We need a cap for GL45 solvent bottles that feeds up to six tubes to a liquid chromatograph. Labs complain that every bottle change winds their tubes together, so the bottle has to come off without twisting or undoing a tube. A normal set-up has two 3.18 mm tubes, two 1.59 mm tubes and two spare openings that are shut. People should tell the sizes apart at a glance, and a 10 N tug mustn't pull a tube out. Customers own drawers full of 1/4-28 flat-bottom fittings, and the openings should take those too.

The cap's GL45 thread is 4 mm pitch, 45.3 mm major and 42.75 mm minor diameter. The neck has a 30 mm bore and a rim centred on 35.5 mm diameter; its thread starts 2 mm below the rim and the shoulder 20 mm below. Stay within 70 mm across, the outline of a 250 ml bottle, and 55 mm high without tubes, because of the shelf above. It should seal with a 2 N m twist from a wet glove and survive 3 N m. Anything done up with the fingers sees 0.15 N m. Bottles stand upright at room pressure, 4 to 40 °C. The instrument draws up to 20 ml/min, and that mustn't pull a vacuum, but keep vapour loss small. Solvents are water, ethanol, methanol, acetonitrile and sometimes hexane. Caps also go through a 121 °C autoclave.

Plan on 10,000 a year at no more than 20 dollars each to make, complete. We're an ordinary labware firm: CNC mills and lathes, moulding presses with a toolroom, a printing and packing room, and outside suppliers for seals, sheet metal, extrusions, springs, castings and 3D prints.

## Design

**What the bottle and the fingers apply**

1. A 3 N m twist works against thread slope, thread friction (taken as 0.2 at 22 mm radius) and sliding under the cap's top (0.1 at 20.7 mm). The arm is 4/2π + 4.4 + 2.1 ≈ 7.1 mm, so the thrust is 3,000/7.1 ≈ 420 N.
2. A 1/4-28 fitting at 150 N mm pushes about 150/(0.12 × 6.35) ≈ 200 N, with an assumed torque factor of 0.12.

**Keeping six tubes still while the cap turns**

3. The cap needs 2.8 turns on the neck. A one-piece cap would wind the tubes by that much at every change. A swivel on each tube would stack a second fitting on the first; another 17.5 mm, the height a fitting stands here, makes about 65 mm against the 55 allowed. So a threaded collar turns round a still insert that carries the tubes.
4. A loose insert under the collar would stay on the glass when the collar comes off. The collar's 2 mm lip therefore runs between a flange and a snap bead. It presses the flange down when closing and lifts the bead when opening. The gap is 2.25 mm, which gives 0.25 mm of end play.
5. The lip's bore is 40.1 mm, round a 39.8 mm insert with a 40.8 mm bead, so the bead catches by 0.35 mm a side. The 42.2 mm flange enters from below, past thread crests of 42.75 mm.
6. The insert is PTFE. It bears all the listed solvents and slides easily on the collar. The lip touches the flange from 40.5 to 42.2 mm diameter, 110 mm², so 420 N gives 3.8 MPa.

**Sealing on glass**

7. A bare PTFE face would save a ring, but PTFE creeps and springs back little, so the thread would lose its load. A 32 × 2.5 mm O-ring is stretched onto 33 mm, which centres it on the 35.5 mm rim.
8. The groove is 2 mm deep. The stretched cord is squeezed about 19%, then the insert's underside lands on the glass and stops further squeeze. Closing the ring takes an estimated 200 N, or 200 × 7.1 ≈ 1.4 N m.
9. Hexane rules out EPDM as the only ring, FKM alone could swell by tens of percent in neat methanol or acetonitrile, and perfluoroelastomer costs many times as much as FKM. So the cap carries an EPDM ring, and an FKM ring of the same size is packed for hexane. The 3.4 mm wide groove is only about 70% full, and the PTFE inside it shuts on the rim against splashes. Six nibs narrow the groove to 2.3 mm and pinch the ring so that it stays in when the cap is lifted.

**Six ports inside a 30 mm neck**

10. Each passage must open inside the neck, so with 3.4 mm holes the port circle must stay below 26.6 mm. Keeping 2 mm between 9.8 mm heads needs at least 23.6 mm. The circle is 24.5 mm: about 2.5 mm between heads, and 1 mm from passage to neck wall.
11. Port floors lie 8.4 mm down. A tap would have to stop at 7 mm, leaving 1.4 mm, or 1.5 pitches, for its tip, and fittings threaded to their face would stop there too. So the thread is milled down to the floor. Fittings engage 5.6 mm. Less chamfers, that is 4.9 mm; with three quarters of the shear cylinder solid, the PTFE thread bears 200/(π × 6.35 × 4.9 × 0.75) ≈ 2.7 MPa.

**Gripping a tube without crushing it**

12. A rubber bush would grip a tube, but would bring four more swelling seals. Instead, an ETFE ferrule seals with its flat base on the port floor and its thin nose on the tube. Bores are 3.3 and 1.75 mm.
13. The nut's inside cone, 20° a side, meets the nose half a turn before the end. It closes the bore by 0.907 × tan 20° ≈ 0.33 mm, a bite of about 0.1 mm a side on the large tube and slightly less on the small one.
14. The nut's tip then lands on the ferrule's 2.8 mm high base. Further torque presses the base on the floor and wedges the nut no further.
15. Closing a nose takes an estimated 100 N radially. In the large-tube nut, with about 0.8 mm of wall over a 0.9 mm long cone, hoop stress is 100/(2π × 0.9 × 0.8) ≈ 22 MPa. PP would creep under that, so the nuts are PEEK.
16. A spare port takes a PEEK plug with a flat 5.15 mm nose. Its 3.3 mm pilot fills the top 1.2 mm of the passage, which keeps the PTFE floor from flowing in there. The small ferrule has the same pilot, bored for its tube, which alone would fill only 22% of the passage.
17. Colour tells the fittings apart: green for 3.18 mm tube, blue for 1.59 mm, black for plugs.

**Letting air in**

18. A valve would add parts and an opening pressure. A plain 1 mm hole, 4.8 mm long, passes 20 ml/min at 0.42 m/s with about 1 Pa of loss. Being small, it limits vapour. Below it a 2.5 mm bore lets condensate drain.

**A collar for wet gloves**

19. The grip band measures 60.1 mm over its 64 ribs. At 3 N m the fingers push 50 N on each side, against 60 N on the 49.8 mm skirt alone. Eight fins add grip.
20. A solid band would be 7 mm thick over the thread and would sink, so it is cored from below to a 1.8 mm wall.

**Making 10,000 caps**

- Collar: injection moulded PP, parted at the band's lower edge, with at least 0.5° of draft on its outer faces. The thread ends at a bore inside its crests, so the threaded core can unscrew; ribs and fins hold the collar still meanwhile.
- Insert: PTFE can't be injection moulded. It is turned from rod, then the groove and ports are milled and drilled, and the port threads are milled down to the floor, ending in a level turn. That takes longer than tapping. Milling also forms the nibs.
- Nuts and plugs: injection moulded PEEK. At 60,000 a year the moulds pay, and moulding wastes far less of this costly resin than turning rod, which serves the 20 dollars. Flutes run along the pull, and the heads are cored.
- Ferrules: injection moulded ETFE, gated on the base's side, away from both seals. The nose is only 0.8 mm long, so that it fills.
- Bought: the O-rings, one of EPDM and one of FKM for each cap.

**Putting it together**

1. Wash the parts; check ports and vent for chips.
2. Press the EPDM ring past the nibs.
3. Warm the collar to 80 °C, which widens its lip by about 0.36 mm, and snap it down over the cold insert. Check that it spins.
4. Drop in four ferrules, noses up.
5. Start the nuts and screw in the plugs, like colours side by side. The user tightens the nuts on the tubes.
6. Pack the FKM ring with the cap, in a bag marked for hexane.

**Check against the brief**

- Bottle change without twisting tubes: met while the collar runs free, since it turns endlessly. Over the last part-turn the ring's grip on the glass must hold the insert against the collar's drag; to be tested on a wet rim.
- Four tubes, two shut ports, told apart by colour: met. Six tubes: met by the ports, but the last two need further nuts and ferrules in place of the plugs.
- Width 70 mm: met, 60.1. Height 55 mm: met, 47.6 with fittings tight and end play taken up.
- GL45 neck: met. The thread has the 4 mm pitch, 45.3 mm major and 42.75 mm minor diameter asked for, and the skirt ends 18.25 mm below the rim, clear of the shoulder at 20.
- Seal at 2 N m, survive 3 N m: to be tested. The 2 mm lip carries 420/(π × 41.4) ≈ 3.2 N/mm on a 0.6 mm arm, about 3 MPa of nominal bending.
- Fittings at 0.15 N m: to be tested. A ferrule presses 10.6 mm² of floor with 19 MPa, above PTFE's free yield, though the port wall and the larger tube confine it. Round the smaller tube the ferrule's pilot fills the passage, into which the floor could otherwise creep. The floor still beds in, so fittings need retightening, and by fingers only. How much load creep leaves at 40 °C has to be worked out before release; if it is too little to seal, the insert must be of a stiffer resin, such as ETFE.
- 10 N tug: to be tested. With friction taken as 0.1, the 100 N on a nose holds only 10 N, with nothing to spare, so the bite must add to it. If a tube slips, the cone has to close the nose further.
- Customers' own 1/4-28 fittings: to be tested. Tapped ports would hold those threaded to their face 8.4 − 7 = 1.4 mm off the floor. The milled thread's last full turn comes within half a pitch, 0.45 mm, of the floor, and a 0.5 mm chamfer at the tip, as on our nuts, clears that. Fittings with a shorter chamfer may still stop short, which is to be tried with customers' own. Their ferrules have no pilot, so round a small tube the floor can creep into the passage; if trials show that, the ports for small tubes need narrower passages.
- 20 ml/min without vacuum: met, about 1 Pa. Vapour loss: to be tested. The vent leaks if the bottle tips.
- Solvents: met but for hexane, which stays open. The EPDM ring bears all the others; for hexane, labs have to swap in the FKM ring. The buyer must say whether they will; if not, the ring has to be perfluoroelastomer. Left in the wrong solvent, either can swell by tens of percent or more and is then replaced. PTFE, ETFE and PEEK suit them all; the PP collar bears drips, but hexane would slowly soften it.
- 4 to 40 °C and autoclave: to be tested, the latter with all threads loose.
- 20 dollars: not costed. Moulded fittings, a plain vent and rings of EPDM and FKM serve it; thread-milling the ports adds to it. Moulds, resin, the insert's machine time, rings and packing have yet to be priced at 10,000 a year.

design.py (build123d, millimetres) builds the pieces and their assembly, and ends with product, the parts list, where each made piece names the folder of its shop programs. Its other words: bodies: what moves as one, the first standing still; joins: how the copies of a body hold; joints: a tree, each at 0 in the pose drawn; holds_by: the pair that keeps a setting, or hand, or load; flexible: thin and springy; stops: copies that meet at the end of a range; order: each copy with the way it comes from, and how far; show: about six seconds of the product at work; comes_out: pulls right out; yearly: how many are made in a year; spec: the ratings, loads, sizes and flows of such a product.

FILE: design.py
"""GL45 solvent cap with six 1/4-28 ports: a PP collar that turns freely round a PTFE insert."""
from math import radians, tan

from build123d import *


DRAFT = 0.6  # degrees; threads and short bores that fit have none
SLOPE = tan(radians(DRAFT))

# Collar, from the skirt's edge
GL45_D, GL45_PITCH, GL45_FROM, GL45_TO = 45.3, 4, 5, 19.5  # GL45 cap thread, DIN 168; its crests are 42.75 across
MOUTH_D = 46.4  # lead-in for the bottle's neck
SKIRT_D, CROWN_D, COLLAR_H = 49.8, 48.4, 25.5
SEAT_D = 42.6  # the thread ends at this bore, which lies inside its crests, so that the mould's core can unscrew
LIP_D, LIP_Z = 40.1, 23.5  # the lip that draws the insert down
BAND_D, BAND_Z, BAND_TOP, BAND_RISE, BAND_BLEND = 59.2, 13.6, 19.2, 1.5, 2
BAND_WALL = 1.8  # the band is cored out from below
WEB_Z = BAND_TOP - BAND_WALL
ROOT_Z = BAND_TOP - 0.1  # fins and skirt ribs are thickest here, inside the band
RIBS, BAND_RIB_R, BAND_RIB_H, BAND_RIB_END = 64, 0.9, 0.45, 1
SKIRT_RIB_R, SKIRT_RIB_Z, SKIRT_RIB_END = 0.7, 3, 2
FINS, FIN_D, FIN_T, FIN_Z = 8, 56.8, 1.7, 4.2

# Insert, from its underside
INSERT_D, INSERT_EDGE = 39.8, 0.5
INSERT_Z, INSERT_H = 18, 11.8  # the underside, which lands on the bottle's rim
FLANGE_D, END_PLAY = 42.2, 0.25  # the flange passes the crests of the GL45 thread
FLANGE_H = LIP_Z - END_PLAY - INSERT_Z
BEAD_D, BEAD_Z, BEAD_LAND, BEAD_H = 40.8, COLLAR_H - INSERT_Z, 0.6, 1.5
RING_D, CORD = 32, 2.5
GROOVE_D, GROOVE_W, GROOVE_H = 33, 3.4, 2  # the ring is stretched 3%, squeezed 19% by the bottle, and has room to swell
NIBS, NIB_GAP, NIB_R, NIB_BLEND = 6, 2.3, 1.5, 1.2  # they pinch the cord, and the harder if it swells
VENT_D, DRAIN_D, DRAIN_H = 1, 2.5, 7
PORTS, PORT_CIRCLE, PORT_START = 6, 24.5, 50
UNF_D, UNF_PITCH = 6.35, 0.907  # 1/4-28 UNF flat-bottom port, drilled 5.4 and thread-milled down to its floor
PORT_DEPTH, PASSAGE_D, LEAD_IN = 8.4, 3.4, 0.1  # the lead-in takes up the ferrule's play in the port
BREAK = 0.2

# Nuts and plugs, from the thread's tip
HEAD_D, HEAD_H, HEAD_TOP_D, HEAD_CHAMFER = 9.8, 10.4, 8.2, 0.5
FLUTES, FLUTE_DEPTH, CREST_R, VALLEY_R = 36, 0.45, 0.3, 0.1  # depth before rounding
SHANK_L, ENGAGED, TIP_CHAMFER = 12.7, 5.6, 0.5  # six turns inside the port when tight
NUT_MOUTH, NUT_NECK, NUT_FLARE, NUT_BEVEL = 5.2, 1.4, 0.3, 0.5  # the bevel lies under the head
PLUG_MOUTH, PLUG_FLARE = 5.7, 0.8
MOUTH_DEPTH, FUNNEL_H = 8, 1.5
PLUG_CORE, PLUG_FLOOR = 2.6, 1.2
PILOT_D, PILOT_L = PASSAGE_D - 0.1, 1.2  # fills the passage under a plug or small ferrule, so that the PTFE floor can't flow into it
TOP = SHANK_L + HEAD_H
STAND = PORT_DEPTH - ENGAGED  # from the port's floor to the thread's tip

# Ferrules, from their base
LARGE_BORE, SMALL_BORE = 3.3, 1.75  # for 1/8 and 1/16 inch tube
BASE_D, BASE_H = 5.15, STAND  # the nut's tip lands on the base, so that more torque can't wedge the nut open
NOSE_H, NOSE_WALL, NOSE_ROOT = 0.8, 0.25, 0.35  # a slim nose leaves 0.6 of wall under the green nut's thread
FERRULE_H = BASE_H + NOSE_H

# The cone in a nut's tip
CONE_ANGLE, CLOSING = 20, 180  # degrees; the last half turn closes the nose by 0.33 on the diameter
CONE = tan(radians(CONE_ANGLE))
TUBE_PLAY = 0.1  # a nut's throat is so much wider than its ferrule's bore
TOUCH_Z = NOSE_H - UNF_PITCH * CLOSING / 360  # where the cone is as wide as the nose's end
THROAT_Z = TOUCH_Z + (NOSE_WALL - TUBE_PLAY / 2) / CONE  # where the cone ends


def make_rib(radius, length, run_out):
    """A round rib along z, with draft, that runs out at its end."""
    with BuildPart() as rib:
        with BuildSketch(Plane.XZ):
            with BuildLine():
                Polyline((0, length), (0, 0), (radius, 0))
                flank = Line((radius, 0), (radius - (length - run_out) * SLOPE, length - run_out))
                TangentArc(flank @ 1, (0, length), tangent=flank % 1)
            make_face()
        revolve()
    return rib.part


def make_fins():
    """Eight blades through the band, rounded above it and running out into the skirt below."""
    tip, root = FIN_D / 2, CROWN_D / 2 - 0.7
    with BuildPart() as fins:
        with BuildSketch(Plane.XY.offset(ROOT_Z)) as blades:
            with PolarLocations((root + tip) / 2, FINS):
                Rectangle(tip - root + 2, FIN_T)
        extrude(blades.sketch, COLLAR_H - WEB_Z, taper=DRAFT)
        extrude(blades.sketch, -WEB_Z, taper=DRAFT)
        with BuildSketch(Plane.XZ):
            with BuildLine():
                upper = Line((tip + 0.05, ROOT_Z), (tip, BAND_TOP + BAND_RISE))
                TangentArc(upper @ 1, (root, COLLAR_H - 0.05), tangent=upper % 1)
                lower = Line(upper @ 0, (tip - 0.05, BAND_Z - 1.6))
                TangentArc(lower @ 1, (SKIRT_D / 2 - 0.1, FIN_Z), tangent=lower % 1)
                Polyline((SKIRT_D / 2 - 0.1, FIN_Z), (root, FIN_Z), (root, COLLAR_H - 0.05))
            make_face()
        revolve(mode=Mode.INTERSECT)
    return fins.part


def make_collar():
    """A GL45 skirt with an inward lip, a ribbed grip band and fins."""
    band, rim, shoulder = BAND_D / 2, BAND_D / 2 - BAND_WALL, BAND_TOP + BAND_RISE
    rounds = {(SKIRT_D / 2, 0): 0.4,  # each corner of the wall's section, with its radius
              (SKIRT_D / 2 + WEB_Z * SLOPE, WEB_Z + BAND_RISE): 0.5,
              (rim - 0.1, WEB_Z): 0.5,
              (rim, BAND_Z): 0,
              (band, BAND_Z): 0,
              (band - 0.1, BAND_TOP): 0.6,
              (CROWN_D / 2 + 0.1, shoulder): BAND_BLEND,
              (CROWN_D / 2, COLLAR_H): 0.5,
              (LIP_D / 2, COLLAR_H): 0,
              (LIP_D / 2, LIP_Z): BREAK,
              (SEAT_D / 2, LIP_Z): BREAK,
              (SEAT_D / 2 + 0.05, GL45_TO): 0,
              (GL45_D / 2, GL45_TO): 0,
              (GL45_D / 2, GL45_FROM): 0,
              (MOUTH_D / 2, 0): 0.3}
    with BuildPart() as collar:
        with BuildSketch(Plane.XZ) as wall:
            Polygon(*rounds, align=None)
            for corner, radius in rounds.items():
                if radius:
                    fillet(wall.vertices().sort_by_distance(corner)[0], radius)
        revolve()
        with Locations((0, 0, BAND_Z)), PolarLocations(band + BAND_RIB_H - BAND_RIB_R, RIBS):
            add(make_rib(BAND_RIB_R, BAND_TOP - BAND_Z - 0.1, BAND_RIB_END))
        with Locations((0, 0, ROOT_Z)), PolarLocations(SKIRT_D / 2, RIBS):
            add(make_rib(SKIRT_RIB_R, ROOT_Z - SKIRT_RIB_Z, SKIRT_RIB_END), rotation=(0, 180, 0))
        add(make_fins())
    return collar.part


def groove_outline():
    """The O-ring's groove, with nibs on its outer wall."""
    with BuildSketch() as groove:
        Circle(GROOVE_D / 2 + GROOVE_W)
        with PolarLocations(GROOVE_D / 2 + NIB_GAP + NIB_R, NIBS):
            Circle(NIB_R, mode=Mode.SUBTRACT)
        fillet(groove.vertices(), NIB_BLEND)
        Circle(GROOVE_D / 2, mode=Mode.SUBTRACT)
    return groove.sketch


def make_insert():
    """The collar's lip snaps over the bead and runs on the flange; the O-ring lies in the underside."""
    r = INSERT_D / 2
    with BuildPart() as insert:
        with BuildSketch(Plane.XZ) as section:
            Polygon((0, 0), (FLANGE_D / 2 - BREAK, 0), (FLANGE_D / 2, BREAK), (FLANGE_D / 2, FLANGE_H), (r, FLANGE_H), (r, BEAD_Z),
                    (BEAD_D / 2, BEAD_Z), (BEAD_D / 2, BEAD_Z + BEAD_LAND), (r, BEAD_Z + BEAD_H), (r, INSERT_H), (0, INSERT_H), align=None)
            fillet(section.vertices().sort_by_distance((r, INSERT_H))[0], INSERT_EDGE)
        revolve()
        extrude(groove_outline(), GROOVE_H, mode=Mode.SUBTRACT)
        with Locations(Plane.XY.offset(INSERT_H)), PolarLocations(PORT_CIRCLE / 2, PORTS, PORT_START):
            CounterSinkHole(UNF_D / 2, UNF_D / 2 + BREAK, PORT_DEPTH, 90)
        with Locations(Plane.XY.offset(INSERT_H - PORT_DEPTH)), PolarLocations(PORT_CIRCLE / 2, PORTS, PORT_START):
            CounterSinkHole(PASSAGE_D / 2, PASSAGE_D / 2 + LEAD_IN, counter_sink_angle=90)
        with Locations(-Plane.XY):
            CounterBoreHole(VENT_D / 2, DRAIN_D / 2, DRAIN_H)
    return insert.part


def make_screw(flare, bevel, *tip):
    """The solid body of a nut or plug: a fluted head on a 1/4-28 shank that ends in that tip."""
    with BuildPart() as screw:
        for level, inset in (SHANK_L + bevel, 0), (TOP, HEAD_H * SLOPE):
            point = HEAD_D / 2 - inset + (CREST_R - inset) / 2  # of a rib before it is rounded
            with BuildSketch(Plane.XY.offset(level)) as knurl:
                Polygon(*[Vector(point - k % 2 * FLUTE_DEPTH, 0).rotate(Axis.Z, k * 180 / FLUTES) for k in range(2 * FLUTES)], align=None)
                fillet(knurl.vertices().sort_by_distance((0, 0))[:FLUTES], VALLEY_R + inset)
                fillet(knurl.vertices().sort_by_distance((0, 0))[-FLUTES:], CREST_R - inset)
        loft(ruled=True)
        with BuildSketch(Plane.XZ):
            Polygon((HEAD_TOP_D / 2, TOP), (HEAD_D / 2, TOP - HEAD_CHAMFER), (HEAD_D / 2, TOP), align=None)
        revolve(mode=Mode.SUBTRACT)
        with BuildSketch(Plane.XZ) as shank:
            Polygon(*tip, (UNF_D / 2 - TIP_CHAMFER, 0), (UNF_D / 2, TIP_CHAMFER), (UNF_D / 2, SHANK_L),
                    (HEAD_D / 2 - FLUTE_DEPTH, SHANK_L + bevel), (0, SHANK_L + 1), align=None)
            fillet(shank.vertices().sort_by_distance((UNF_D / 2, SHANK_L))[0], flare)
        revolve()
    return screw.part


def hollow(bore, start, mouth):
    """The outline of a drafted bore that rises from start and opens by a funnel into the head's mouth."""
    floor = TOP - MOUTH_DEPTH
    funnel = floor - FUNNEL_H
    return [(bore / 2, start), (bore / 2 + (funnel - start) * SLOPE, funnel), (mouth / 2 - MOUTH_DEPTH * SLOPE, floor), (mouth / 2, TOP), (0, TOP)]


def make_nut(bore):
    """1/4-28 flangeless nut: its inside cone closes the ferrule's nose onto the tube, until its tip lands on the ferrule's base."""
    mouth, throat = bore / 2 + NOSE_WALL + TOUCH_Z * CONE, bore + TUBE_PLAY
    with BuildPart() as nut:
        add(make_screw(NUT_FLARE, NUT_BEVEL, (0, 0)))
        with BuildSketch(Plane.XZ):
            Polygon((0, 0), (mouth, 0), *hollow(throat, THROAT_Z, NUT_MOUTH), align=None)
        revolve(mode=Mode.SUBTRACT)
    return nut.part


def make_green_nut():
    return make_nut(LARGE_BORE)


def make_blue_nut():
    return make_nut(SMALL_BORE)


def pilot_outline(inner, floor):
    """The outline of a pilot in the passage, from its inner edge up to the port's floor."""
    end, pilot, seat = floor - PILOT_L, PILOT_D / 2, PASSAGE_D / 2 + LEAD_IN
    return [(inner, end), (pilot - BREAK, end), (pilot, end + BREAK), (pilot, floor + pilot - seat), (seat, floor)]


def make_plug():
    """1/4-28 plug, cored from the top; its blind nose seals on the whole of the port's floor"""
    floor = PLUG_FLOOR - STAND
    with BuildPart() as plug:
        add(make_screw(PLUG_FLARE, 0, *pilot_outline(0, -STAND), (BASE_D / 2, -STAND)))
        with BuildSketch(Plane.XZ) as core:
            Polygon((0, floor), *hollow(PLUG_CORE, floor, PLUG_MOUTH), align=None)
            fillet(core.vertices().sort_by_distance((PLUG_CORE / 2, floor))[0], PLUG_CORE / 4)
        revolve(mode=Mode.SUBTRACT)
    return plug.part


def make_ferrule(bore, foot):
    """Its flat base seals on the port's floor, and its thin nose on the tube. The foot is the outline inside the base."""
    r = bore / 2
    with BuildPart() as ferrule:
        with BuildSketch(Plane.XZ):
            Polygon(*foot, (BASE_D / 2, 0), (BASE_D / 2, BASE_H), (r + NOSE_ROOT, BASE_H), (r + NOSE_WALL, FERRULE_H), (r, FERRULE_H), align=None)
        revolve()
    return ferrule.part


def make_large_ferrule():
    return make_ferrule(LARGE_BORE, [(LARGE_BORE / 2, 0)])  # its tube fills the passage


def make_small_ferrule():
    return make_ferrule(SMALL_BORE, pilot_outline(SMALL_BORE / 2, 0))


def make_o_ring():
    """As it sits, stretched in its groove, before a bottle squeezes it."""
    with BuildPart() as ring:
        Torus((GROOVE_D + CORD) / 2, CORD / 2)
    return ring.part


FLOOR_Z = INSERT_Z + INSERT_H - PORT_DEPTH
TIP_Z = FLOOR_Z + STAND
PLACES = [place.position for place in PolarLocations(PORT_CIRCLE / 2, PORTS, PORT_START)]
BLUE, GREEN, BLACK = PLACES[:2], PLACES[2:4], PLACES[4:]

if __name__ == "__main__":
    green_nut, blue_nut, plug = make_green_nut(), make_blue_nut(), make_plug()
    large_ferrule, small_ferrule = make_large_ferrule(), make_small_ferrule()
    assembly = Compound(children=[
        Location((0, 0, INSERT_Z)) * make_insert(),  # Insert-1
        Location((0, 0, 0)) * make_collar(),  # Collar-1
        Location((0, 0, INSERT_Z + GROOVE_H - CORD / 2)) * make_o_ring(),  # O-ring-1
        *[Location((p.X, p.Y, FLOOR_Z)) * small_ferrule for p in BLUE],  # Small ferrule
        *[Location((p.X, p.Y, FLOOR_Z)) * large_ferrule for p in GREEN],  # Large ferrule
        *[Location((p.X, p.Y, TIP_Z)) * blue_nut for p in BLUE],  # Blue nut
        *[Location((p.X, p.Y, TIP_Z)) * green_nut for p in GREEN],  # Green nut
        *[Location((p.X, p.Y, TIP_Z)) * plug for p in BLACK],  # Plug
    ])

UP = [0, 0, 1]
OUT = round(360 * ENGAGED / UNF_PITCH)  # degrees until a fitting leaves its port
FITTINGS = {"blue 1": ("Blue nut-1", "Small ferrule-1"), "blue 2": ("Blue nut-2", "Small ferrule-2"),
            "green 1": ("Green nut-1", "Large ferrule-1"), "green 2": ("Green nut-2", "Large ferrule-2"),
            "plug 1": ("Plug-1", "Insert-1"), "plug 2": ("Plug-2", "Insert-1")}  # each with what it seats on
# The threads are formed in the moulds or milled, and drawn plain at their major diameters
GL45_THREAD = {"male": False, "d": GL45_D, "pitch": GL45_PITCH, "from": [0, 0, GL45_FROM], "to": [0, 0, GL45_TO]}
NUT_THREAD = {"male": True, "d": UNF_D, "pitch": UNF_PITCH, "from": [0, 0, 0], "to": [0, 0, SHANK_L - NUT_NECK]}
PLUG_THREAD = {**NUT_THREAD, "to": [0, 0, SHANK_L - PLUG_FLARE]}
PORT_THREADS = [{"male": False, "d": UNF_D, "pitch": UNF_PITCH, "from": [p.X, p.Y, INSERT_H], "to": [p.X, p.Y, INSERT_H - PORT_DEPTH]} for p in PLACES]
GRIP_Z = TIP_Z + TOP - HEAD_H / 2
BAND_GRIP = [BAND_D / 2, 0, (BAND_Z + BAND_TOP) / 2]
SEAT_PLUG = [[OUT, 5], [90, 5], [20, 10], [0, 150]]  # degrees, N mm
TIGHTEN = [[OUT, 5], [CLOSING, 5], [20, 40], [0, 150]]
LOOSEN = [[0, 100], [20, 25], [CLOSING, 5], [360, 5]]
NECK_LEAD = 2  # a GL45 neck's thread starts so far under its rim
ON = round(360 * (INSERT_Z + END_PLAY - NECK_LEAD - GL45_FROM) / GL45_PITCH)  # degrees until the insert lands on the rim


def fitting_act(act, joint, place, curve):
    copy, seat = FITTINGS[joint]
    outside = place + place.normalized() * HEAD_D / 2
    return {"act": act, "joint": joint, "from": curve[0][0], "to": curve[-1][0], "grip": copy, "at": [outside.X, outside.Y, GRIP_Z],
            "hold": "Insert-1", "by": [[copy, seat]], "curve": curve, "source": "another make's 1/4-28 port in PTFE, 130 to 160 N mm"}


product = {
    "name": "GL45 six-port HPLC solvent cap",
    "yearly": 10000,
    "pieces": {
        "Insert": {"folder": "insert", "material": "PTFE", "finish": "white plastic", "threads": PORT_THREADS},
        "Collar": {"folder": "collar", "material": "PP", "finish": "clear frosted plastic", "threads": [GL45_THREAD]},
        "O-ring": {"bought": f"ORING {RING_D}x{CORD}", "material": "rubber EPDM", "finish": "black rubber"},  # an FKM ring of this size is packed for hexane
        "Small ferrule": {"folder": "small_ferrule", "material": "ETFE", "finish": "white plastic"},
        "Large ferrule": {"folder": "large_ferrule", "material": "ETFE", "finish": "white plastic", "flexible": True},
        "Blue nut": {"folder": "blue_nut", "material": "PEEK", "finish": "#6cc5e6 plastic", "threads": [NUT_THREAD]},
        "Green nut": {"folder": "green_nut", "material": "PEEK", "finish": "#74bc28 plastic", "threads": [NUT_THREAD]},
        "Plug": {"folder": "plug", "material": "PEEK", "finish": "black plastic", "threads": [PLUG_THREAD]},
    },
    "bodies": {"insert": ["Insert-1"], "collar": ["Collar-1"], **{name: [copy] for name, (copy, _) in FITTINGS.items()}},
    "joins": [
        ["O-ring-1", "Insert-1", "press"],  # pinched between the nibs and the groove's inner wall
        ["Collar-1", "Insert-1", "snap"],
    ],
    "joints": [
        {"name": "swivel", "type": "hinge", "on": "insert", "moves": "collar", "at": [0, 0, LIP_Z], "axis": UP},  # it also has end play
        *[{"name": name, "type": "screw", "on": "insert", "moves": name, "at": [p.X, p.Y, TIP_Z], "axis": UP, "pitch": UNF_PITCH,
           "range": [0, OUT], "comes_out": True, "holds_by": list(FITTINGS[name])} for name, p in zip(FITTINGS, PLACES)],
    ],
    # The fittings are tight. Each ferrule's nose has its moulded size, and the nut's cone bends it in
    "stops": [{"joint": name, "at": 0, "between": list(pair)} for name, pair in FITTINGS.items()],
    "order": [
        {"put": ["Insert-1"]},
        {"put": ["O-ring-1"], "from": [0, 0, -1], "travel": 5},
        {"put": ["Collar-1"], "from": UP, "travel": 32},  # warm from the dryer, 80 C: wider and softer, its lip spares the PTFE bead
        {"put": ["Small ferrule-1", "Small ferrule-2", "Large ferrule-1", "Large ferrule-2"], "from": UP, "travel": 10},
        {"put": [copy for copy, _ in FITTINGS.values()], "from": UP, "travel": 10},  # screwed in by hand
    ],
    "show": [
        {"move": {"green 2": 1440, "blue 1": 1440, "plug 1": 1440}, "seconds": 1.5},
        {"move": {"green 2": 0, "blue 1": 0, "plug 1": 0}, "seconds": 2},
        {"move": {"swivel": -360}, "seconds": 2.5},
    ],
    "spec": {
        "size": [60, 60, TIP_Z + TOP],
        "mates": [["Collar-1", "GL45 cap"], ["Insert-1", "1/4-28 port"], ["Green nut-1", "1/4-28 fitting"], ["Blue nut-1", "1/4-28 fitting"], ["Plug-1", "1/4-28 fitting"]],
        "wetted": ["Insert-1", "O-ring-1", "Large ferrule-1", "Small ferrule-1", "Plug-1"],
        "meets": ["water", "ethanol", "methanol", "acetonitrile", "autoclave"],
        "range_c": [4, 121],
        "grams": 49,
        "loads": [{"joint": "green 2", "newton_metres": 0.16}, {"joint": "plug 1", "newton_metres": 0.16},
                  {"on": "Green nut-2", "newtons": 10, "way": UP, "at": [GREEN[1].X, GREEN[1].Y, TIP_Z + TOP]}],  # tightening, and a tug on a tube
        "flows": [{"of": "air", "bar": 0, "in": [0, 0, INSERT_Z + INSERT_H - 0.5], "out": [0, 0, INSERT_Z + 0.5], "bore": VENT_D}],
        "acts": [
            # One hand holds the collar; the other pushes the user's tube, which already carries its nut and ferrule and is not drawn
            {"act": "feed a tube through a loose nut", "mate": "1/8 inch PTFE tube", "from": 0, "to": 200, "grip": "Collar-1", "at": BAND_GRIP,
             "by": ["the tube rubbing in its ferrule"], "curve": [[0, 0], [20, 1], [200, 1]], "source": "worked"},
            fitting_act("fitting nut, 1/8 inch tube", "green 2", GREEN[1], TIGHTEN),
            fitting_act("fitting nut, 1/16 inch tube", "blue 1", BLUE[0], TIGHTEN),
            fitting_act("plug a spare port", "plug 1", BLACK[0], SEAT_PLUG),
            {"act": "spin the collar", "joint": "swivel", "from": 0, "to": -360, "grip": "Collar-1", "at": BAND_GRIP, "hold": "Insert-1",
             "by": [["Collar-1", "Insert-1"]], "curve": [[0, 1], [-360, 1]], "source": "worked"},
            # The other hand holds the user's bottle, which is not drawn, so these have no joint
            {"act": "screw cap on", "mate": "GL45 neck", "from": 0, "to": ON, "grip": "Collar-1", "at": BAND_GRIP,
             "by": ["O-ring-1", ["Collar-1", "Insert-1"]], "curve": [[0, 20], [ON - 50, 30], [ON - 5, 1500], [ON, 2000]], "source": "closure torque table, 2 to 3.2 N m"},
            {"act": "screw cap off", "mate": "GL45 neck", "from": ON, "to": 0, "grip": "Collar-1", "at": BAND_GRIP,
             "by": ["O-ring-1", ["Collar-1", "Insert-1"]], "curve": [[ON, 1000], [ON - 5, 700], [ON - 50, 30], [0, 20]], "source": "worked"},
            {"act": "lift", "mate": "GL45 neck", "from": 0, "to": 200, "grip": "Collar-1", "at": BAND_GRIP,
             "by": [], "curve": [[0, 0.48], [200, 0.48]], "source": "worked"},
            fitting_act("loosen a nut to reset its tube", "green 2", GREEN[1], LOOSEN),
        ],
    },
}
